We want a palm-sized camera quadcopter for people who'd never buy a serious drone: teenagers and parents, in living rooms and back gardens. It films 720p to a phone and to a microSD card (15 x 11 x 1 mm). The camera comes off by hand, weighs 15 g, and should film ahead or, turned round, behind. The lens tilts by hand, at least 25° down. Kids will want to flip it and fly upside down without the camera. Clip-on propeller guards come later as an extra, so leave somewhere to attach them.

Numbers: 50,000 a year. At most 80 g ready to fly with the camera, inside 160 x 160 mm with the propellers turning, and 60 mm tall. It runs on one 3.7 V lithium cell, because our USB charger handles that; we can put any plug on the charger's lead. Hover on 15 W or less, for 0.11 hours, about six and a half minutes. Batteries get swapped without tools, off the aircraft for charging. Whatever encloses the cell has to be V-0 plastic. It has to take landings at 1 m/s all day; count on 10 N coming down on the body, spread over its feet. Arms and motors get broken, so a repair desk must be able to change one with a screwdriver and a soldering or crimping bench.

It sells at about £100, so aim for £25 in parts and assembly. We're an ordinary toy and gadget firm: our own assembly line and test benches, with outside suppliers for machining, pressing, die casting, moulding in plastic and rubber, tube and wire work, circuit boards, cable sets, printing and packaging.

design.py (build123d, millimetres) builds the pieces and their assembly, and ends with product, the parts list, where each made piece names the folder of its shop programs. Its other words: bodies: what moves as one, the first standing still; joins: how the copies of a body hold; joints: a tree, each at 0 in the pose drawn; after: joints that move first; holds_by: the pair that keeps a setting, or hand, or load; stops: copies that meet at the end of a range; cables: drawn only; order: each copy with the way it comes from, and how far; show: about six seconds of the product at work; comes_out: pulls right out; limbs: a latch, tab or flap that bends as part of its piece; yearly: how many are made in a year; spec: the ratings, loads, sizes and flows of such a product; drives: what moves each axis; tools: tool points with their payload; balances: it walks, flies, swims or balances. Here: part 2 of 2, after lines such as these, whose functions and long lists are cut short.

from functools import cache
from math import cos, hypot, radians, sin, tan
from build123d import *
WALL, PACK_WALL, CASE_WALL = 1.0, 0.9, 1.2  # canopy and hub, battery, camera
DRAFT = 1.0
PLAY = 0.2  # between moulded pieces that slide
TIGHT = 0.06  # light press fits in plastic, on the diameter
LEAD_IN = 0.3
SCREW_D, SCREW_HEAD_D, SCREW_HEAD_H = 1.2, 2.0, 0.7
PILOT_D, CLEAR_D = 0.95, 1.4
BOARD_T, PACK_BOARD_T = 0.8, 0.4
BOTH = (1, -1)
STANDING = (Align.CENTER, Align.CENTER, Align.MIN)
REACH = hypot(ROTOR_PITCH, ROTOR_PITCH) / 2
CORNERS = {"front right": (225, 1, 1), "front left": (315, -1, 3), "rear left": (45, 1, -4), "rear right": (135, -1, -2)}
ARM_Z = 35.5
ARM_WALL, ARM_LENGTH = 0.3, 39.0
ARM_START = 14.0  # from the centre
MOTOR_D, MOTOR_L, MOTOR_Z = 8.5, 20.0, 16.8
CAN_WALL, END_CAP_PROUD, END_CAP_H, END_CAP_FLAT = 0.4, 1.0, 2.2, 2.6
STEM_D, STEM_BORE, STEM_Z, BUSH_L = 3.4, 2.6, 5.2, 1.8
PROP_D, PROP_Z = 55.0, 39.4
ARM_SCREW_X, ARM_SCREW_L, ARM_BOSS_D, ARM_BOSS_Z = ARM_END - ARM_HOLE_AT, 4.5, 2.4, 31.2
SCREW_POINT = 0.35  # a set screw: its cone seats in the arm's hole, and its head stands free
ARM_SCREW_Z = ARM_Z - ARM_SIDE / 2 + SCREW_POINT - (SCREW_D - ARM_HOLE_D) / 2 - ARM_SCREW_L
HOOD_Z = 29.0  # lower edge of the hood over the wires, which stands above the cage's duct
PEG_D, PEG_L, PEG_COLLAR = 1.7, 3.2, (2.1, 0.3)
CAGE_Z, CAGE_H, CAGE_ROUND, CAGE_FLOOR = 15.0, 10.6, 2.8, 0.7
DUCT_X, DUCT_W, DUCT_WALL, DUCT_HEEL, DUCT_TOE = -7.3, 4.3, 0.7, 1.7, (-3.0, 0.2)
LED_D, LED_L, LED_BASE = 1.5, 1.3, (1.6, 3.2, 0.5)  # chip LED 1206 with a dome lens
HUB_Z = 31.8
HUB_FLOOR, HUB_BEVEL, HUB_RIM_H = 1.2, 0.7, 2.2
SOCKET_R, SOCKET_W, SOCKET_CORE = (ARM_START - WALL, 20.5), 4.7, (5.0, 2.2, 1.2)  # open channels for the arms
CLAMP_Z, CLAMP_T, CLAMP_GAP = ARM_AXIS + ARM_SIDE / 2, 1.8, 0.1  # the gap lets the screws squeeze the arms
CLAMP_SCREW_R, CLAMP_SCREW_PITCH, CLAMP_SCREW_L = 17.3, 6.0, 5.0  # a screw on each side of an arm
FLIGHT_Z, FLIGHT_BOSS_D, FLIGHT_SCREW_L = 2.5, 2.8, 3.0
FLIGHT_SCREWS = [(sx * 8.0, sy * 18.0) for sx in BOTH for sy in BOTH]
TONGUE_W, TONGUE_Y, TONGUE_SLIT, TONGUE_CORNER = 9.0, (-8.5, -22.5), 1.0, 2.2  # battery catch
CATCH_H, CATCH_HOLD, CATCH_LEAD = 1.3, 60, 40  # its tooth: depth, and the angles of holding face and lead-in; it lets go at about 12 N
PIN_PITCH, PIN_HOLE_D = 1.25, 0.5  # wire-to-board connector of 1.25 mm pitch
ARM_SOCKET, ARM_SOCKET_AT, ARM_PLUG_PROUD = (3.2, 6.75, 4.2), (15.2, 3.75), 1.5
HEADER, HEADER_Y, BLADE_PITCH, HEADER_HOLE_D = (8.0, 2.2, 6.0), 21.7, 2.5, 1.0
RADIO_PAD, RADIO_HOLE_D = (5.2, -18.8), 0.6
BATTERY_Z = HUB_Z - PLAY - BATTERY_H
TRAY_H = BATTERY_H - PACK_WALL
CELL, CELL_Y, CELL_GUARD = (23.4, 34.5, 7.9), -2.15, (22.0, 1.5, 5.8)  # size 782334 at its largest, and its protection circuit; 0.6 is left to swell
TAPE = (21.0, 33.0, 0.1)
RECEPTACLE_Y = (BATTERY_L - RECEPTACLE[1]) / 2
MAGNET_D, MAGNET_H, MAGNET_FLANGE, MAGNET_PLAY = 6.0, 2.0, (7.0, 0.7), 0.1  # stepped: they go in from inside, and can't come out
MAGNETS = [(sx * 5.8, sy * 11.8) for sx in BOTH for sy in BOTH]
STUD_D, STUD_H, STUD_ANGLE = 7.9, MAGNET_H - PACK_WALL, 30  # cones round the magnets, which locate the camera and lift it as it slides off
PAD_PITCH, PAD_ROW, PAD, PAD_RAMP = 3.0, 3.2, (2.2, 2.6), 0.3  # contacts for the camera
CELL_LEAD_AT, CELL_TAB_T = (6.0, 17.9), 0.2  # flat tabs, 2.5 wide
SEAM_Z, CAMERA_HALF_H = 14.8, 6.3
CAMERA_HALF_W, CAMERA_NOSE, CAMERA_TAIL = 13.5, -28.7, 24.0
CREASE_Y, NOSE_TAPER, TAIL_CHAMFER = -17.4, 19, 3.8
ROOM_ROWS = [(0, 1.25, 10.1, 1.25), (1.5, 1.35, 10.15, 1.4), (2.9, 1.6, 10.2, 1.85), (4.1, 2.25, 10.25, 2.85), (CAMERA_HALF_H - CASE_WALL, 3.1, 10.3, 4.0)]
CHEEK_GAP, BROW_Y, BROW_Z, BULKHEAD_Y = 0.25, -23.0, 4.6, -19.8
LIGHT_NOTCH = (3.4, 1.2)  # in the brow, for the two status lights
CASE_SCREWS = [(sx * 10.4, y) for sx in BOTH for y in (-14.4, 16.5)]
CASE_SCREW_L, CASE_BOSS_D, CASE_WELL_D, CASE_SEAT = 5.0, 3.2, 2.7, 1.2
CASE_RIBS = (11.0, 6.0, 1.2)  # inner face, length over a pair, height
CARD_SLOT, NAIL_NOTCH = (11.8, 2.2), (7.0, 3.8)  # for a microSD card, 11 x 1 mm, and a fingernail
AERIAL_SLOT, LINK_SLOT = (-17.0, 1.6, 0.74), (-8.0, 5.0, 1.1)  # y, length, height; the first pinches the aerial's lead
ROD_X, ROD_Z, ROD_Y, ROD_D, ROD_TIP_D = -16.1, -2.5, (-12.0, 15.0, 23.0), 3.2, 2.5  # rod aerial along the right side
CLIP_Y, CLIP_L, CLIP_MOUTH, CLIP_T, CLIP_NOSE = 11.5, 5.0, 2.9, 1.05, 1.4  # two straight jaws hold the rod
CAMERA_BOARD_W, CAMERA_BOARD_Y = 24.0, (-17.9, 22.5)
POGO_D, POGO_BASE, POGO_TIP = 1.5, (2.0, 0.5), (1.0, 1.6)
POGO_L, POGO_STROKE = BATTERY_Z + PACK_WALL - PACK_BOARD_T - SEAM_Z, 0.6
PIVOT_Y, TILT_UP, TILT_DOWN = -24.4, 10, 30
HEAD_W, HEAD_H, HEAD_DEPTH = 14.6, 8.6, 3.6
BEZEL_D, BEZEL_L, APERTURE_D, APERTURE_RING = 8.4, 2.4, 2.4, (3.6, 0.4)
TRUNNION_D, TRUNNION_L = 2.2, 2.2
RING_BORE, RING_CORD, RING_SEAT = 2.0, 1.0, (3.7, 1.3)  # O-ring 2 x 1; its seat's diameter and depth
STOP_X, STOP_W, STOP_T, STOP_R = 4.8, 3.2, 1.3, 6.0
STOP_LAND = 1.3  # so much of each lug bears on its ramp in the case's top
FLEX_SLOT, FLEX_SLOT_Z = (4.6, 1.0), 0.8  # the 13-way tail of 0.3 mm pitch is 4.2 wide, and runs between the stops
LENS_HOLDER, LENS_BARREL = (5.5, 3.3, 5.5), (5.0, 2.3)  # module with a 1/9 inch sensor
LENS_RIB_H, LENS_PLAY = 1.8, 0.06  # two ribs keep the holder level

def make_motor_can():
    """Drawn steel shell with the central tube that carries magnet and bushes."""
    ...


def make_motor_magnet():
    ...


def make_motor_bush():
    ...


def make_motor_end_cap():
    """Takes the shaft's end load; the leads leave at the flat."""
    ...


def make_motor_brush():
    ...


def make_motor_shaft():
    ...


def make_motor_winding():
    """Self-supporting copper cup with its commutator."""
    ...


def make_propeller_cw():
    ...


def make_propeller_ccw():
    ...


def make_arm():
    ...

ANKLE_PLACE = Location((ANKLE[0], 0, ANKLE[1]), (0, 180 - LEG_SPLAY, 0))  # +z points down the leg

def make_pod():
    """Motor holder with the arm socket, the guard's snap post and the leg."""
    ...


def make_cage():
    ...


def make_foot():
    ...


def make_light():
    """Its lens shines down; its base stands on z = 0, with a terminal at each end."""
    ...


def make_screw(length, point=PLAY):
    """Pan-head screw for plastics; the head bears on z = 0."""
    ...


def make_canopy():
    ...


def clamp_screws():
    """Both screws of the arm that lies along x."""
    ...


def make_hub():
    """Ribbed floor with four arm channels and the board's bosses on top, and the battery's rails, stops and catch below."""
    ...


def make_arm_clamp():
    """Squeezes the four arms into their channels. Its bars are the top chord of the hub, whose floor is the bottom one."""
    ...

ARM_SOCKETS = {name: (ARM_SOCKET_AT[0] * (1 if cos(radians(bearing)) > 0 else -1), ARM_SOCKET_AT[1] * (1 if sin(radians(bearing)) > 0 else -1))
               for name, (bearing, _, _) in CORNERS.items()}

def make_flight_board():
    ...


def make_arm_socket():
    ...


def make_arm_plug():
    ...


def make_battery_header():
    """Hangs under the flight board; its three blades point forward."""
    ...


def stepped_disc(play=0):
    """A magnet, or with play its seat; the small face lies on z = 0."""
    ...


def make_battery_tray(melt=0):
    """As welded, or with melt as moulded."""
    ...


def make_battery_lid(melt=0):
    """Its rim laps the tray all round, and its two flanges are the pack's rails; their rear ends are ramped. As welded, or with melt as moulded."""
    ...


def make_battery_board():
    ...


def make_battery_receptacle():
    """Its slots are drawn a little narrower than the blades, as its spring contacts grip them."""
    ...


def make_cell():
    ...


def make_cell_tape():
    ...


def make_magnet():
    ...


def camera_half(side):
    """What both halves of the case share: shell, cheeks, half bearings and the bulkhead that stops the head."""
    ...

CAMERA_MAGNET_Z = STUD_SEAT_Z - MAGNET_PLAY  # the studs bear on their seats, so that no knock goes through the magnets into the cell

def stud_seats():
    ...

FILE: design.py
def camera_slots():
    """Slots at the seam for the memory card, the aerial and the wired link, the notch for the lights, and the window for the sensor's tail."""
    with BuildPart() as slots:
        with Locations((0, CAMERA_TAIL)):
            for width, height in (CARD_SLOT, NAIL_NOTCH):
                Box(width, 4 * CASE_WALL, height, align=STANDING)
        for y, length, height in (AERIAL_SLOT, LINK_SLOT):
            with Locations((-CAMERA_HALF_W, y)):
                Box(4 * CASE_WALL, length, height, align=STANDING)
        with Locations((0, BROW_Y)):
            Box(LIGHT_NOTCH[0], 2 * LIGHT_NOTCH[1], CAMERA_HALF_H, align=STANDING)
        with Locations((0, BULKHEAD_Y)):
            Box(FLEX_SLOT[0] + WALL, 3 * CASE_WALL, BROW_Z, align=STANDING)
    return slots.part


def stop_ramps():
    """Two ramps ahead of the bulkhead, on which the head's lugs lie flat when it looks fully down."""
    heel, toe = [Vector(r, STOP_T / 2).rotate(Axis.Z, TILT_DOWN) for r in (STOP_R - STOP_LAND, STOP_R)]
    with BuildPart() as ramps:
        with BuildSketch(*[Plane.YZ.offset(side * STOP_X) for side in BOTH]):
            with Locations((PIVOT_Y, 0)):
                Polygon(heel, toe, (toe.X, BROW_Z), (heel.X - (BROW_Z - heel.Y) * tan(radians(DRAFT)), BROW_Z))
        extrude(amount=STOP_W / 2, both=True)
    return ramps.part


@cache
def make_camera_top():
    boss = MAGNET_FLANGE[0] / 2 + WALL
    with BuildPart() as top:
        add(camera_half(1))
        add(stop_ramps())
        with Locations([(x, y, CAMERA_MAGNET_Z - MAGNET_H) for x, y in MAGNETS]):
            Cone(boss, boss + 2 * LEAD_IN, MAGNET_H + LEAD_IN, align=STANDING)
        with Locations([Location((x, y, CAMERA_MAGNET_Z), (180, 0, 0)) for x, y in MAGNETS]):
            add(stepped_disc(MAGNET_PLAY), mode=Mode.SUBTRACT)
            Cylinder((MAGNET_D + MAGNET_PLAY) / 2, WALL, mode=Mode.SUBTRACT)
        add(stud_seats(), mode=Mode.SUBTRACT)
        with Locations((0, PAD_ROW)), GridLocations(PAD_PITCH, 0, 3, 1):
            Hole((POGO_D + LEAD_IN) / 2)
        with Locations(CASE_SCREWS):
            Cylinder(PILOT_D / 2, CASE_SCREW_L - CASE_SEAT - BOARD_T + 0.6, align=STANDING, mode=Mode.SUBTRACT)
        add(camera_slots(), mode=Mode.SUBTRACT)
    return top.part


def screw_wells():
    with BuildPart() as wells:
        with BuildSketch(Plane.XY.offset(-BOARD_T - CASE_SEAT)):
            with Locations(CASE_SCREWS):
                Circle(CASE_WELL_D / 2)
        extrude(amount=-CAMERA_HALF_H, taper=-DRAFT)
    return wells.part


def clip_room(length):
    """The gap between the jaws of the aerial's clip, from its front end backward, with the hollows in which the rod lies."""
    half, mouth, flare = CLIP_MOUTH / 2, -CLIP_NOSE, LEAD_IN / 2
    with BuildPart() as room:
        with BuildSketch(Plane.XZ.offset(CLIP_L / 2 - CLIP_Y)):
            with Locations((ROD_X, ROD_Z)):
                jaw = [(CASE_WALL - CAMERA_HALF_W - ROD_X, half), (mouth + 2 * flare, half), (mouth, half + flare)]
                Polygon(*jaw, *[(x, -z) for x, z in jaw[::-1]])
                Circle((ROD_D - TIGHT) / 2)
        extrude(amount=-length)
    return room.part


def aerial_clip():
    """Its jaws stand straight out from the wall, and each gives 0.15 to let the rod pass."""
    half, mouth = CLIP_MOUTH / 2 + CLIP_T, ROD_X - CLIP_NOSE
    with BuildPart() as clip:
        with BuildSketch(Plane.XZ.offset(-CLIP_Y)):
            Polygon((mouth, ROD_Z + half), (mouth, ROD_Z - half), (1.6 * CASE_WALL - CAMERA_HALF_W, ROD_Z - half), (CASE_WALL / 2 - CAMERA_HALF_W, ROD_Z), (CASE_WALL / 2 - CAMERA_HALF_W, ROD_Z + half))
        extrude(amount=CLIP_L / 2, both=True)
        add(clip_room(CLIP_L), mode=Mode.SUBTRACT)
    return clip.part


@cache
def make_camera_bottom():
    x, length, height = CASE_RIBS
    with BuildPart() as bottom:
        add(camera_half(-1))
        add(aerial_clip())
        with BuildSketch(*[Plane.XZ.offset(end * (length - WALL) / 2) for end in BOTH]):  # ribs that locate the top
            wall = CAMERA_HALF_W - ROOM_ROWS[0][1]
            Polygon((x, height), (x - 0.1, -CAMERA_HALF_H + 1.5 * CASE_WALL), (wall + PLAY, -CAMERA_HALF_H / 2), (wall + PLAY, 0), (wall - 0.05, 0), (wall - 0.15, height))
            mirror(about=Plane.YZ)
        extrude(amount=WALL / 2, both=True)
        add(screw_wells(), mode=Mode.SUBTRACT)
        with Locations(CASE_SCREWS):
            Hole(CLEAR_D / 2)
    return bottom.part


def camera_outline():
    x, (front, back), cut = CAMERA_BOARD_W / 2, CAMERA_BOARD_Y, TAIL_CHAMFER
    notch, half = CASE_RIBS[0] - LEAD_IN, CASE_RIBS[1] / 2 + LEAD_IN
    left = [(x, front), (x, -half - CASE_WALL), (notch, -half), (notch, half), (x, half + CASE_WALL), (x, back - cut), (x - cut, back)]
    with BuildSketch() as outline:
        Polygon(*left, *[(-u, v) for u, v in left[::-1]])
        fillet(outline.vertices(), 0.6)
    return outline.sketch


def make_camera_board():
    with BuildPart() as board:
        extrude(camera_outline(), BOARD_T)
        with Locations(CASE_SCREWS):
            Hole(CLEAR_D / 2)
    return board.part


def make_rod_aerial():
    """Sleeve dipole in shrink tube; its lead enters at the front."""
    front, step, tip = ROD_Y
    with BuildPart() as rod:
        with BuildSketch():
            Polygon((0, front), (ROD_D / 2, front), (ROD_D / 2, step), (ROD_TIP_D / 2, step + 1), (ROD_TIP_D / 2, tip), (0, tip))
        revolve(axis=Axis.Y)
        ends = rod.edges().filter_by(GeomType.CIRCLE).sort_by(Axis.Y)
        fillet([ends[0], ends[-1]], 0.8)
    return rod.part


def make_spring_pin():
    """Drawn as it sits, pushed in by its working stroke."""
    with BuildPart() as pin:
        Cylinder(POGO_TIP[0] / 2, POGO_L, align=STANDING)
        fillet(pin.edges().sort_by(Axis.Z)[-1], POGO_TIP[0] / 2 - 0.05)
        Cylinder(POGO_D / 2, POGO_L - POGO_TIP[1] / 2, align=STANDING)
        Cylinder(POGO_BASE[0] / 2, POGO_BASE[1], align=STANDING)
    return pin.part


# ================================================================ lens head
def head_room():
    with BuildPart() as room:
        with BuildSketch(Plane.XZ):
            RectangleRounded(HEAD_W - 2 * CASE_WALL, HEAD_H - 2 * CASE_WALL, LEAD_IN)
        extrude(amount=HEAD_DEPTH - CASE_WALL, taper=DRAFT)
        with Locations((0, CASE_WALL - HEAD_DEPTH)), GridLocations(LENS_HOLDER[0] + LENS_PLAY + WALL, 0, 2, 1):
            Box(WALL, LENS_RIB_H, HEAD_H, align=(Align.CENTER, Align.MIN, Align.CENTER), mode=Mode.SUBTRACT)
        with BuildSketch(Plane.XZ):
            Circle((LENS_BARREL[0] + 0.1) / 2)
        extrude(amount=HEAD_DEPTH + BEZEL_L - CASE_WALL)
    return room.part


@cache
def make_lens_head():
    with BuildPart() as head:
        with BuildSketch(Plane.XZ):
            RectangleRounded(HEAD_W, HEAD_H, 0.6)
        extrude(amount=HEAD_DEPTH, taper=DRAFT)
        fillet(head.edges().group_by(Axis.Y)[0], 0.4)
        with BuildSketch(Plane.XZ):
            Circle(BEZEL_D / 2 + 0.05)
        extrude(amount=HEAD_DEPTH + BEZEL_L, taper=DRAFT)
        fillet(head.edges().group_by(Axis.Y)[0], 0.4)
        add(head_room(), mode=Mode.SUBTRACT)
        with BuildSketch(Plane.XZ):
            Circle(APERTURE_D / 2)
        extrude(amount=HEAD_DEPTH + BEZEL_L, mode=Mode.SUBTRACT)
        with BuildSketch(Plane.XZ.offset(HEAD_DEPTH + BEZEL_L)):
            Circle(APERTURE_RING[0] / 2)
        extrude(amount=-APERTURE_RING[1], taper=30, mode=Mode.SUBTRACT)
        for side in BOTH:
            with BuildSketch(Plane.YZ.offset(side * (HEAD_W / 2 - CASE_WALL))):
                Circle(TRUNNION_D / 2)
            extrude(amount=side * (CASE_WALL + TRUNNION_L))
        ends = head.faces().filter_by(Axis.X).sort_by(Axis.X)
        chamfer(ends[0].edges() + ends[-1].edges(), PLAY)
    return head.part


def back_room():
    with BuildPart() as room:
        with BuildSketch(Plane.XY):
            with Locations((0, HEAD_H / 4 - CASE_WALL / 2)):
                Trapezoid(HEAD_W - 2 * CASE_WALL, HEAD_H / 2 - CASE_WALL, 90 - DRAFT)
        extrude(amount=HEAD_H, both=True)
        Cylinder(HEAD_H / 2 - CASE_WALL, HEAD_W, rotation=(0, 90, 0), mode=Mode.INTERSECT)
    return room.part


def trunnion_notches():
    with BuildPart() as notches:
        Cylinder((TRUNNION_D + 0.1) / 2, HEAD_W + 2 * CASE_WALL, rotation=(0, 90, 0))
    return notches.part


def flex_slot():
    with BuildPart() as slot:
        with Locations((0, 0, FLEX_SLOT_Z)):
            Box(FLEX_SLOT[0], 2 * STOP_R, FLEX_SLOT[1])
    return slot.part


@cache
def make_lens_back():
    """Half drum that closes the head; the trunnions locate it, and its two lugs limit the tilt."""
    with BuildPart() as back:
        with BuildSketch(Plane.XY):
            Trapezoid(HEAD_W, HEAD_H, 90 - DRAFT, align=(Align.CENTER, Align.MIN))
        extrude(amount=HEAD_H, both=True)
        Cylinder(HEAD_H / 2, 2 * HEAD_W, rotation=(0, 90, 0), mode=Mode.INTERSECT)
        with GridLocations(2 * STOP_X, 0, 2, 1):
            Box(STOP_W, STOP_R, STOP_T, align=(Align.CENTER, Align.MIN, Align.CENTER))
        add(back_room(), mode=Mode.SUBTRACT)
        add(trunnion_notches(), mode=Mode.SUBTRACT)
        add(flex_slot(), mode=Mode.SUBTRACT)
    return back.part


SENSOR_Y = CASE_WALL - HEAD_DEPTH + LENS_HOLDER[1]


def make_lens_module():
    """Sensor, square holder and lens barrel."""
    with BuildPart() as module:
        with Locations((0, SENSOR_Y)):
            Box(*LENS_HOLDER, align=(Align.CENTER, Align.MAX, Align.CENTER))
        with BuildSketch(Plane.XZ.offset(HEAD_DEPTH - CASE_WALL)):
            Circle(LENS_BARREL[0] / 2)
        extrude(amount=LENS_BARREL[1])
        with Locations((0, CASE_WALL - HEAD_DEPTH - LENS_BARREL[1] + APERTURE_D / 2)):
            Sphere(APERTURE_D * 0.65)
    return module.part


def make_friction_ring():
    with BuildPart() as o_ring:
        Torus((RING_BORE + RING_CORD) / 2, RING_CORD / 2)
    return o_ring.part


# ================================================================ places
ARM_PLACES = {name: Rot(0, 0, bearing) for name, (bearing, _, _) in CORNERS.items()}
POD_PLACES = {name: place * Pos(REACH, 0, 0) for name, place in ARM_PLACES.items()}
PODS = list(POD_PLACES.values())
MOTORS = [pod * Pos(0, 0, MOTOR_Z) for pod in PODS]
PROPS = {name: POD_PLACES[name] * Pos(0, 0, PROP_Z) * Rot(0, 0, angle) for name, (_, _, angle) in CORNERS.items()}
LIGHTS = [pod * Pos(0, 0, CAGE_Z + CAGE_FLOOR) for pod in PODS]
FLIGHT_TOP = HUB_Z + FLIGHT_Z + BOARD_T
SOCKET_PLACES = [Pos(x, y, FLIGHT_TOP) * Rot(0, 0, 0 if x > 0 else 180) for x, y in ARM_SOCKETS.values()]
PACK_FLOOR = BATTERY_Z + PACK_WALL
CAMERA = Pos(0, 0, SEAM_Z)
PIVOT = Pos(0, PIVOT_Y, SEAM_Z)
UPSIDE_DOWN = Rot(180, 0, 0)

if __name__ == "__main__":
    arm, pod, cage, foot, light = make_arm(), make_pod(), make_cage(), make_foot(), make_light()
    can, field, bush, end_cap, brush = make_motor_can(), make_motor_magnet(), make_motor_bush(), make_motor_end_cap(), make_motor_brush()
    shaft, winding, magnet, spring_pin, o_ring = make_motor_shaft(), make_motor_winding(), make_magnet(), make_spring_pin(), make_friction_ring()
    arm_screw, hub_screw, board_screw, case_screw = make_screw(ARM_SCREW_L, SCREW_POINT), make_screw(CLAMP_SCREW_L), make_screw(FLIGHT_SCREW_L), make_screw(CASE_SCREW_L)
    arm_socket, arm_plug = make_arm_socket(), make_arm_plug()
    assembly = Compound(children=[
        Pos(0, 0, HUB_Z) * make_hub(),  # Hub-1
        Pos(0, 0, HUB_Z + CLAMP_Z) * make_arm_clamp(),  # Arm clamp-1
        Pos(0, 0, HUB_Z) * make_canopy(),  # Canopy-1
        Pos(0, 0, HUB_Z + FLIGHT_Z) * make_flight_board(),  # Flight board-1
        Pos(0, HEADER_Y, HUB_Z + FLIGHT_Z) * make_battery_header(),  # Battery header-1
        *[Pos(x, y, FLIGHT_TOP) * board_screw for x, y in FLIGHT_SCREWS],  # Board screw
        *[place * arm_socket for place in SOCKET_PLACES],  # Arm socket
        *[place * arm_plug for place in SOCKET_PLACES],  # Arm plug
        *[place * Pos(ARM_START, 0, ARM_Z) * arm for place in ARM_PLACES.values()],  # Arm
        *[place * pod for place in PODS],  # Pod
        *[place * Pos(ARM_SCREW_X, 0, ARM_SCREW_Z) * UPSIDE_DOWN * arm_screw for place in PODS],  # Arm screw
        *[place * Pos(x, y, HUB_Z + CLAMP_Z + CLAMP_T) * hub_screw for place in ARM_PLACES.values() for x, y in clamp_screws()],  # Hub screw
        *[place * Pos(0, 0, CAGE_Z) * cage for place in PODS],  # Motor cage
        *[place * ANKLE_PLACE * Pos(0, 0, PEG_COLLAR[1]) * foot for place in PODS],  # Foot
        *[place * light for place in LIGHTS[:2]],  # White LED
        *[place * light for place in LIGHTS[2:]],  # Blue LED
        *[place * can for place in MOTORS],  # Motor can
        *[place * field for place in MOTORS],  # Motor magnet
        *[place * Pos(0, 0, z) * bush for place in MOTORS for z in (STEM_Z, MOTOR_L - BUSH_L)],  # Motor bush
        *[place * end_cap for place in MOTORS],  # Motor end cap
        *[place * Rot(0, 0, turn) * brush for place in MOTORS for turn in (0, 180)],  # Motor brush
        *[place * shaft for place in MOTORS],  # Motor shaft
        *[place * winding for place in MOTORS],  # Motor winding
        PROPS["front right"] * make_propeller_cw(),  # Black propeller CW-1
        PROPS["front left"] * make_propeller_ccw(),  # Black propeller CCW-1
        PROPS["rear left"] * make_propeller_cw(),  # Red propeller CW-1
        PROPS["rear right"] * make_propeller_ccw(),  # Red propeller CCW-1
        Pos(0, 0, BATTERY_Z) * make_battery_tray(),  # Battery tray-1
        Pos(0, 0, BATTERY_Z + TRAY_H) * make_battery_lid(),  # Battery lid-1
        Pos(0, 0, PACK_FLOOR - PACK_BOARD_T) * make_battery_board(),  # Battery board-1
        Pos(0, RECEPTACLE_Y, PACK_FLOOR) * make_battery_receptacle(),  # Battery receptacle-1
        Pos(0, CELL_Y, PACK_FLOOR) * make_cell_tape(),  # Cell tape-1
        Pos(0, CELL_Y, PACK_FLOOR + TAPE[2]) * make_cell(),  # Cell-1
        *[Pos(x, y) * place * magnet for place in (Pos(0, 0, BATTERY_Z - STUD_H), CAMERA * Pos(0, 0, CAMERA_MAGNET_Z) * UPSIDE_DOWN) for x, y in MAGNETS],  # Magnet
        CAMERA * make_camera_top(),  # Camera top-1
        CAMERA * make_camera_bottom(),  # Camera bottom-1
        CAMERA * Pos(0, 0, -BOARD_T) * make_camera_board(),  # Camera board-1
        *[CAMERA * Pos(k * PAD_PITCH, PAD_ROW, 0) * spring_pin for k in (-1, 0, 1)],  # Spring pin
        *[CAMERA * Pos(x, y, -BOARD_T - CASE_SEAT) * UPSIDE_DOWN * case_screw for x, y in CASE_SCREWS],  # Camera screw
        CAMERA * Pos(ROD_X, 0, ROD_Z) * make_rod_aerial(),  # Rod aerial-1
        PIVOT * make_lens_head(),  # Lens head-1
        PIVOT * make_lens_back(),  # Lens back-1
        PIVOT * make_lens_module(),  # Lens module-1
        *[PIVOT * Pos(side * (HEAD_W / 2 + RING_SEAT[1] - RING_CORD / 2), 0, 0) * Rot(0, 90, 0) * o_ring for side in BOTH],  # Friction ring
    ])


# ================================================================ wiring
MOTOR_WIRE = 0.8  # AWG 26 in thin PTFE: the motor's own leads, which run unbroken to the arm's plug
LIGHT_WIRE, RADIO_WIRE, AERIAL_WIRE, FLEX_T = 0.5, 0.6, 0.8, 0.2
WIRE_SPREAD, WIRE_LAYERS = 0.43, (-0.15, 0.55)  # the four wires of an arm, beside and above its axis
WIRE_DROP_X, LIGHT_SPREAD = (-5.35, -6.1), 1.1  # the motor's leads in the pod and in the duct, and the light's wires beside them
BEND_R = 3 * MOTOR_WIRE
AERIAL_PADS = [(-10.9, -16.9), (-9.1, -17.0)]  # on the camera board
FLEX_SOCKET_Y, FLEX_MOUTH, FLEX_HUMP = -12.6, (1.8, 0.5), 2.9  # the socket's mouth lies so far ahead of it and above the board


def along(place, point, heading, body="frame"):
    """A cable's point and heading, given in the frame of a place."""
    at = (place * Pos(point)).position
    return [body, list(at), list((place * Pos(Vector(point) + Vector(heading))).position - at)]


def arm_run(name, y, z, pin):
    """From a pin of the arm's plug over the board and through the arm, to where the wire turns down in the pod."""
    x0, y0 = ARM_SOCKETS[name]
    plug = Vector(x0, y0 + pin * PIN_PITCH, FLIGHT_TOP + ARM_SOCKET[2] + ARM_PLUG_PROUD)
    place, rise = ARM_PLACES[name], BEND_R + 1.5 - (z - ARM_Z)
    upright = along(place, (SOCKET_R[0] - rise, y, z + rise), (0, 0, -1))
    inward = Vector(upright[1][0] - plug.X, upright[1][1] - plug.Y, 0)
    crest = plug + inward / 2 + Vector(0, 0, min(inward.length / 2 - 0.6, 3.0))
    return [along(Pos(), plug, (0, 0, 1)), along(Pos(), crest, inward.normalized()), upright,
            along(place, (SOCKET_R[0], y, z), (1, 0, 0)), along(place, (ARM_START + ARM_LENGTH, y, z), (1, 0, 0))]


def arm_cables(name):
    """All four arms are wired alike: the motor's red lead is on pin 3 of the plug."""
    pod, mirrored = POD_PLACES[name], 1 if ARM_SOCKETS[name][0] > 0 else -1
    low, high, base = ARM_Z + WIRE_LAYERS[0], ARM_Z + WIRE_LAYERS[1], MOTOR_Z + END_CAP_PROUD / 2
    beside_can, under_cap = -MOTOR_D / 2 - LIGHT_WIRE / 2 - 0.07, CAGE_Z + DUCT_TOE[1] + DUCT_WALL + LIGHT_WIRE / 2
    (in_pod, in_duct), light_bend = WIRE_DROP_X, 3 * LIGHT_WIRE + 0.1
    down, out, cables = (0, 0, -1), (1, 0, 0), []
    for side, motor_colour, light_colour in zip(BOTH, ("red", "black"), ("white" if name.startswith("front") else "blue", "black")):
        y, wide = side * WIRE_SPREAD, side * LIGHT_SPREAD
        cables += [
            {"d": MOTOR_WIRE, "finish": f"{motor_colour} rubber", "through": [
                *arm_run(name, y, low, side * mirrored / 2),
                along(pod, (in_pod - BEND_R, y, low), out), along(pod, (in_pod, y, low - BEND_R), down), along(pod, (in_duct, y, HOOD_Z - WALL), down),
                along(pod, (in_duct, y, base + BEND_R), down), along(pod, (in_duct + BEND_R, y, base), out), along(pod, (-END_CAP_FLAT, y, base), out)]},
            {"d": LIGHT_WIRE, "finish": f"{light_colour} rubber", "through": [
                *arm_run(name, y, high, side * mirrored * 3 / 2),
                along(pod, (beside_can - BEND_R, y, high), out), along(pod, (beside_can, y, high - BEND_R), down),
                along(pod, (beside_can, wide, CAGE_Z + CAGE_H), down), along(pod, (beside_can, wide, under_cap + light_bend), down),
                along(pod, (beside_can + light_bend, wide, under_cap), out), along(pod, (-LED_BASE[0] / 2, wide, under_cap), out)]}]
    return cables


def other_cables():
    here, (x, y) = Pos(), CELL_LEAD_AT
    cell_end, mouth = CELL_Y + CELL[1] / 2 + CELL_GUARD[1], FLEX_SOCKET_Y - FLEX_MOUTH[0]
    lying = SEAM_Z + AERIAL_SLOT[2] / 2
    slot, rod = (-CAMERA_HALF_W, AERIAL_SLOT[0], lying), (ROD_X, ROD_Y[0], SEAM_Z + ROD_Z)
    loop = [(-20.0, -19.8, 16.1), (-25.0, -21.2, 16.8), (-29.7, -22.6, 16.4), (-32.9, -23.5, 14.8), (-33.8, -23.8, 12.6), (-32.4, -23.4, 10.8), (-27.9, -22.1, 10.3), (-21.7, -20.3, 11.8), (-17.3, -16.9, 12.8)]
    return [
        *[{"d": CELL_TAB_T, "finish": "nickel", "through": [along(here, (side * x, cell_end, PACK_FLOOR + y - cell_end), (0, 1, 0), "battery"), along(here, (side * x, y, PACK_FLOOR), (0, 0, -1), "battery")]}
          for side in BOTH],
        # The sensor's flat tail, with a hump of slack for the tilt; drawn round
        {"d": FLEX_T, "finish": "orange plastic", "through": [
            along(PIVOT, (0, SENSOR_Y, 0), (0, 1, 0), "lens"), along(PIVOT, (0, HEAD_H / 2 - CASE_WALL, FLEX_SLOT_Z), (0, 1, 0), "lens"),
            along(PIVOT, (0, HEAD_H / 2, FLEX_SLOT_Z), (0, 1, 0), "lens"), along(CAMERA, (0, (PIVOT_Y + HEAD_H / 2 + mouth) / 2, FLEX_HUMP), (0, 1, 0), "battery"),
            along(CAMERA, (0, mouth, FLEX_MOUTH[1]), (0, 1, 0), "battery"), along(CAMERA, (0, FLEX_SOCKET_Y, FLEX_T / 2), (0, 1, 0), "battery")]},
        # The rod aerial's coaxial lead: core and braid on their pads, out through the slot and round in a loop
        {"d": AERIAL_WIRE, "finish": "grey rubber", "through": [
            along(here, (*AERIAL_PADS[1], lying), (-1, 0.2, 0), "battery"), along(here, slot, (-1, -0.2, 0), "battery"),
            *[along(here, b, (Vector(c) - Vector(a)).normalized(), "battery") for a, b, c in zip([slot, *loop], loop, [*loop[1:], rod])],
            along(here, rod, (0, 1, 0), "battery")]},
        # The receiver's aerial: a quarter wave of wire, whose end is free
        {"d": RADIO_WIRE, "finish": "grey rubber", "through": [
            along(here, (*RADIO_PAD, FLIGHT_TOP), (0, 0, 1)), along(here, (0, -12.0, 47.0), (0, 1, 0.6)), along(here, (0, 3.0, 50.0), (0, 1, 0))]}]


# ================================================================ product
MOTOR = "coreless motor 8520, 3.7 V, 40000 rpm, 0.5 ohm, 1.4 A continuous, 1 mm shaft, clockwise with red on plus, 120 mm leads"
ROTORS = list(enumerate(CORNERS, 1))
PROPELLERS = ["Black propeller CW-1", "Black propeller CCW-1", "Red propeller CW-1", "Red propeller CCW-1"]
UP, DOWN, FORWARD = [0, 0, 1], [0, 0, -1], [0, -1, 0]


def copies(name, first, last=None):
    return [f"{name}-{k}" for k in (range(first, last + 1) if last else range(1, first + 1))]

def screw(length, point=0):
    return {"bought": f"pan-head screw for plastics {SCREW_D} x {length:g}" + ", cone point" * bool(point), "material": "steel", "finish": "nickel", "grams": round(0.02 + 0.008 * length, 2),
            "threads": [{"male": True, "d": SCREW_D, "pitch": -0.4, "from": [0, 0, 0], "to": [0, 0, point - length]}]}


def arm_steps(k, name):
    """An arm is built, wired and tested as a unit, which ends in its keyed plug and is laid into the hub from above."""
    outward = Vector(POD_PLACES[name].position).normalized()
    down_leg = along(POD_PLACES[name] * ANKLE_PLACE, (0, 0, 0), UP)[2]
    motor = [f"Motor {part}-{k}" for part in ("can", "magnet", "end cap", "shaft", "winding")] + copies("Motor bush", 2 * k - 1, 2 * k) + copies("Motor brush", 2 * k - 1, 2 * k)
    return [
        {"group": f"cage {k}", "steps": [{"put": [f"Motor cage-{k}"]}, {"put": [LEDS[k - 1]], "from": UP, "travel": 15}]},
        {"group": f"arm {k}", "steps": [
            {"put": [f"Pod-{k}"]}, {"put": [f"Arm-{k}"], "from": list(-outward), "travel": 10}, {"put": [f"Arm screw-{k}"], "from": DOWN, "travel": 8},
            {"put": motor, "from": DOWN, "travel": 45}, {"put": [f"@cage {k}"], "from": DOWN, "travel": 28}, {"put": [f"Foot-{k}"], "from": down_leg, "travel": 6}]},
        {"put": [f"@arm {k}"], "from": UP, "travel": 8}]


LEDS = copies("White LED", 2) + copies("Blue LED", 2)
BATTERY = ["Battery tray-1", "Battery lid-1", "Battery board-1", "Battery receptacle-1", "Cell tape-1", "Cell-1", *copies("Magnet", 4)]
CAMERA_CASE = ["Camera top-1", "Camera bottom-1", "Camera board-1", "Rod aerial-1", *copies("Spring pin", 3), *copies("Camera screw", 4), *copies("Magnet", 5, 8), *copies("Friction ring", 2)]
CATCH_LIFT = 5.5  # degrees by which the tongue bends to let the battery pass

product = {
    "name": "Micro camera quadcopter",
    "yearly": 50000,
    "pieces": {
        "Hub": {"folder": "hub", "material": "ABS", "finish": "black plastic"},
        "Arm clamp": {"folder": "arm_clamp", "material": "ABS", "finish": "black plastic"},
        "Canopy": {"folder": "canopy", "material": "ABS", "finish": "gloss black plastic"},
        "Arm": {"folder": "arm", "material": "stainless steel 304", "finish": "stainless steel"},
        "Pod": {"folder": "pod", "material": "PA6", "finish": "black plastic"},
        "Motor cage": {"folder": "motor_cage", "material": "PA6", "finish": "black plastic"},
        "Foot": {"folder": "foot", "material": "TPE", "finish": "black rubber"},
        "Black propeller CW": {"folder": "propeller_cw", "material": "PA6", "finish": "black plastic"},
        "Black propeller CCW": {"folder": "propeller_ccw", "material": "PA6", "finish": "black plastic"},
        "Red propeller CW": {"folder": "propeller_cw", "material": "PA6", "finish": "#f5424e plastic"},
        "Red propeller CCW": {"folder": "propeller_ccw", "material": "PA6", "finish": "#f5424e plastic"},
        "Flight board": {"folder": "flight_board", "material": "FR4", "finish": "green"},
        "Battery tray": {"folder": "battery_tray", "material": "PA6 V0", "finish": "black plastic"},
        "Battery lid": {"folder": "battery_lid", "material": "PA6 V0", "finish": "black plastic"},
        "Battery board": {"folder": "battery_board", "material": "FR4", "finish": "green"},
        "Camera top": {"folder": "camera_top", "material": "ABS", "finish": "black plastic"},
        "Camera bottom": {"folder": "camera_bottom", "material": "ABS", "finish": "black plastic"},
        "Camera board": {"folder": "camera_board", "material": "FR4", "finish": "black"},
        "Lens head": {"folder": "lens_head", "material": "ABS", "finish": "black plastic"},
        "Lens back": {"folder": "lens_back", "material": "ABS", "finish": "black plastic"},
        "Motor can": {"bought": MOTOR, "material": "steel", "finish": "nickel", "grams": 2.1},
        "Motor magnet": {"bought": MOTOR, "material": "neodymium", "finish": "steel", "grams": 1.8},
        "Motor bush": {"bought": MOTOR, "material": "sintered bronze", "finish": "bronze", "grams": 0.05},
        "Motor end cap": {"bought": MOTOR, "material": "PA6", "finish": "white plastic", "grams": 0.1},
        "Motor brush": {"bought": MOTOR, "material": "phosphor bronze", "finish": "brass", "grams": 0.004},
        "Motor shaft": {"bought": MOTOR, "material": "steel", "finish": "steel", "grams": 0.15},
        "Motor winding": {"bought": MOTOR, "material": "copper", "finish": "copper", "grams": 0.75},
        "White LED": {"bought": "chip LED 1206 with dome lens, white, 3 V 20 mA", "material": "epoxy", "finish": "clear", "grams": 0.01},
        "Blue LED": {"bought": "chip LED 1206 with dome lens, blue, 3 V 20 mA", "material": "epoxy", "finish": "blue plastic", "grams": 0.01},
        "Arm socket": {"bought": "board socket, 4-way 1.25 mm, keyed, 2.5 A", "material": "PA6", "finish": "white plastic", "grams": 0.1},
        "Arm plug": {"bought": "crimp plug, 4-way 1.25 mm, keyed, 2.5 A", "material": "PA6", "finish": "white plastic", "grams": 0.08},
        "Battery header": {"bought": "battery blade connector, 3-way 2.5 mm, 10 A", "material": "brass", "finish": "black plastic", "grams": 0.3},
        "Battery receptacle": {"bought": "battery connector receptacle with spring contacts, V-0 housing, 3-way 2.5 mm, 10 A", "material": "phosphor bronze", "finish": "black plastic", "grams": 0.4},
        "Cell": {"bought": "lithium polymer pouch cell 782334, 3.7 V 500 mAh 25C with protection circuit and thermistor", "material": "aluminium laminate", "finish": "aluminium", "grams": 13.3},
        "Cell tape": {"bought": "double-sided polyester tape 21 x 33 x 0.1", "material": "PET", "finish": "white plastic", "grams": 0.08},
        "Magnet": {"bought": "stepped neodymium magnet N52, 6 and 7 x 2, nickel plated", "material": "neodymium", "finish": "nickel", "grams": 0.48},
        "Spring pin": {"bought": f"spring-loaded contact pin, gold, round tip, {POGO_L + POGO_STROKE:g} mm free, 2 A", "material": "brass", "finish": "gold", "grams": 0.08},
        "Lens module": {"bought": "camera module OV9734, 1/9 inch, 5.5 x 5.5, 1280 x 720 at 30 fps, one MIPI lane, with lens and 13-way flex tail, 2.8 V", "material": "PC", "finish": "gloss black plastic", "grams": 0.3},
        "Rod aerial": {"bought": "sleeve dipole antenna 2.4 GHz in shrink tube, with 0.81 mm coaxial lead", "material": "brass", "finish": "black plastic", "grams": 0.7},
        "Friction ring": {"bought": "ORING 2x1"},
        "Arm screw": screw(ARM_SCREW_L, SCREW_POINT),
        "Hub screw": screw(CLAMP_SCREW_L),
        "Board screw": screw(FLIGHT_SCREW_L),
        "Camera screw": screw(CASE_SCREW_L),
    },
    "bodies": {
        "frame": ["Hub-1"],
        **{f"{name} rotor": [f"Motor shaft-{k}", f"Motor winding-{k}", PROPELLERS[k - 1]] for k, name in ROTORS},
        "battery": BATTERY + CAMERA_CASE,  # the camera pulls off its magnets and goes on facing either way; here it stays on
        "lens": ["Lens head-1", "Lens back-1", "Lens module-1"],
    },
    "joins": [
        ["Canopy-1", "Hub-1", "snap"], ["Battery header-1", "Flight board-1", "solder"],
        *[join for k, _ in ROTORS for join in (
            [f"Arm-{k}", f"Pod-{k}", "press"], [f"Motor can-{k}", f"Pod-{k}", "press"],
            [f"Motor can-{k}", f"Motor cage-{k}", "press"], [f"Motor cage-{k}", f"Pod-{k}", "snap"], [f"Foot-{k}", f"Pod-{k}", "press"],
            [LEDS[k - 1], f"Motor cage-{k}", "press"], [PROPELLERS[k - 1], f"Motor shaft-{k}", "press"],
            [f"Arm socket-{k}", "Flight board-1", "solder"], [f"Arm plug-{k}", f"Arm socket-{k}", "press"],
            [f"Magnet-{k}", "Battery tray-1", "glue"], [f"Magnet-{k + 4}", "Camera top-1", "glue"], [f"Magnet-{k + 4}", f"Magnet-{k}", "magnet"])],
        ["Battery lid-1", "Battery tray-1", "weld"],
        ["Battery receptacle-1", "Battery board-1", "solder"], ["Battery board-1", "Battery tray-1", "glue"],
        ["Cell tape-1", "Battery tray-1", "glue"], ["Cell-1", "Cell tape-1", "glue"],
        *[[pin, "Camera board-1", "solder"] for pin in copies("Spring pin", 3)],
        ["Rod aerial-1", "Camera bottom-1", "snap"], ["Lens module-1", "Lens head-1", "glue"], ["Lens back-1", "Lens head-1", "glue"],
    ],
    "joints": [
        *[{"name": name, "type": "hinge", "on": "frame", "moves": f"{name} rotor", "at": list(PROPS[name].position), "axis": UP} for name in CORNERS],
        {"name": "battery slide", "type": "slide", "on": "frame", "moves": "battery", "at": [0, 0, BATTERY_Z + TRAY_H], "axis": FORWARD, "range": [0, 30],
         "comes_out": True, "after": {"battery catch": CATCH_LIFT}, "holds_by": ["Hub-1", "Battery lid-1"]},
        {"name": "lens tilt", "type": "hinge", "on": "battery", "moves": "lens", "at": list(PIVOT.position), "axis": [1, 0, 0], "range": [-TILT_UP, TILT_DOWN],
         "holds_by": ["Friction ring-1", "Lens head-1"]},  # a ring on each trunnion, squeezed by a fifth
    ],
    "limbs": [{"name": "battery catch", "of": "Hub-1", "at": [0, TONGUE_Y[0], HUB_Z + HUB_FLOOR / 2], "axis": [-1, 0, 0], "range": [0, CATCH_LIFT],
               "box": [[-TONGUE_W / 2 - 0.02, TONGUE_Y[1] - 0.02, -CATCH_H - PLAY], [TONGUE_W / 2 + 0.02, TONGUE_Y[0], HUB_FLOOR + PLAY]]}],
    "stops": [
        {"joint": "battery slide", "at": 0, "between": ["Battery lid-1", "Hub-1"]},
        {"joint": "lens tilt", "at": TILT_DOWN, "between": ["Lens back-1", "Camera top-1"]},
        {"joint": "lens tilt", "at": -TILT_UP, "between": ["Lens back-1", "Camera bottom-1"]},
    ],
    # The motor gives 0.88 mN m an ampere above its idling 0.15 A. Its 1.4 A make 1 W in the winding, which runs 50 K warm in the propeller's wash.
    # A propeller lifts 18 g (hover at 72 g) for 0.9 mN m and 1.2 A at 22000 rpm, and 29 g for the peak torque; the speed is the motor's without load
    "drives": [{"joint": name, "by": [f"Motor can-{k}", f"Motor shaft-{k}"], "rated": 0.0011, "peak": 0.0015, "speed": 240000, "brake": False} for k, name in ROTORS],
    "tools": [{"on": "Battery tray-1", "at": [0, 0, BATTERY_Z], "payload_kg": 0.015}],
    "balances": True,
    # Rails
    #   VBAT  3.7 V, 4 A in hover (the bridges are on three quarters of the time), 10 A peak: cell > two tabs > battery board > receptacle > blade header > 5 milliohm shunt > flight board
    #   +3V0  3.0 V, 50 mA: regulator on the flight board, for processor, gyro, radio and the shunt's amplifier
    #   VCAM  2.5 to 4.2 V, 0.4 A: battery board > resettable fuse > pads > spring pins > camera board, whose step-up converter holds 3.4 V; converters and regulators give 3.1, 2.8, 1.8 and 1.2 V
    # Loads
    #   each motor, 2.3 A peak: its own H-bridge of four MOSFETs > arm socket and plug > its two leads, through arm, pod and the cage's duct
    #     The motors are alike; the flight board crosses the bridges of the front left and rear right corners, so that these turn anticlockwise
    #     The processor reads the shunt in step with each bridge: it starts a motor with 2.5 A at most, and cuts all four within 20 ms when one is blocked
    #   each light, 12 to 20 mA: resistor and a low-side MOSFET > the same socket and plug > two wires in the arm and the duct
    #   image sensor: flex tail > socket on the camera board; rod aerial: coaxial lead > two pads
    #   the phone's commands pass from the camera's processor through the middle contacts to a serial input of the flight processor
    # The cell's own circuit cuts off at a short, overcharge, deep discharge or heat; it is charged through the receptacle, off the aircraft.
    "cables": [cable for name in CORNERS for cable in arm_cables(name)] + other_cables(),
    "order": [
        {"put": ["Hub-1"]},
        {"group": "flight board", "steps": [{"put": ["Flight board-1"]}, {"put": copies("Arm socket", 4), "from": UP, "travel": 5}, {"put": ["Battery header-1"], "from": DOWN, "travel": 5}]},
        {"put": ["@flight board"], "from": UP, "travel": 15},
        {"put": copies("Board screw", 4), "from": UP, "travel": 10},
        *[step for k, name in ROTORS for step in arm_steps(k, name)],
        {"put": ["Arm clamp-1"], "from": UP, "travel": 10},
        {"put": copies("Hub screw", 8), "from": UP, "travel": 8},
        {"put": copies("Arm plug", 4), "from": UP, "travel": 8},
        {"put": ["Canopy-1"], "from": UP, "travel": 15},
        {"put": PROPELLERS, "from": UP, "travel": 8},
        {"group": "pack board", "steps": [{"put": ["Battery board-1"]}, {"put": ["Battery receptacle-1"], "from": UP, "travel": 8}]},
        {"group": "battery", "steps": [
            {"put": ["Battery tray-1"]}, {"put": copies("Magnet", 4), "from": UP, "travel": 12}, {"put": ["@pack board"], "from": UP, "travel": 10},
            {"put": ["Cell tape-1"], "from": UP, "travel": 10}, {"put": ["Cell-1"], "from": UP, "travel": 10}, {"put": ["Battery lid-1"], "from": UP, "travel": 5}]},
        {"put": ["@battery"], "from": FORWARD, "travel": 50},
        {"group": "lens", "steps": [
            {"put": ["Lens head-1"]}, {"put": ["Lens module-1"], "from": [0, 1, 0], "travel": 10}, {"put": ["Lens back-1"], "from": [0, 1, 0], "travel": 5},
            {"put": ["Friction ring-1"], "from": [1, 0, 0], "travel": 4}, {"put": ["Friction ring-2"], "from": [-1, 0, 0], "travel": 4}]},
        {"group": "camera board", "steps": [{"put": ["Camera board-1"]}, {"put": copies("Spring pin", 3), "from": UP, "travel": 4}]},
        {"group": "camera top", "steps": [{"put": ["Camera top-1"]}, {"put": copies("Magnet", 5, 8), "from": DOWN, "travel": 8}]},
        {"group": "camera", "steps": [
            {"put": ["Camera bottom-1"]}, {"put": ["@camera board"], "from": UP, "travel": 6}, {"put": ["@lens"], "from": UP, "travel": 10},
            {"put": ["Rod aerial-1"], "from": [-1, 0, 0], "travel": 6}, {"put": ["@camera top"], "from": UP, "travel": 10}, {"put": copies("Camera screw", 4), "from": DOWN, "travel": 12}]},
        {"put": ["@camera"], "from": DOWN, "travel": 6},
    ],
    "show": [
        {"light": True, "seconds": 0.5},
        {"move": {"lens tilt": TILT_DOWN}, "seconds": 1},
        {"move": {name: -hand * 2160 for name, (_, hand, _) in CORNERS.items()}, "seconds": 2.5, "steady": True},
        {"move": {"lens tilt": 0, **{name: -hand * 3240 for name, (_, hand, _) in CORNERS.items()}}, "seconds": 1.2, "steady": True},
        {"move": {name: -hand * 2520 for name, (_, hand, _) in CORNERS.items()}, "seconds": 1, "steady": True},
    ],
    "spec": {"grams": 72.3, "volts": 3.7, "watts": 15, "run_hours": 0.11, "size": [None, None, 50],
             "loads": [{"on": "Hub-1", "newtons": 10, "way": DOWN}]},  # what hub, battery and camera put on the arms in a landing at 1 m/s
}
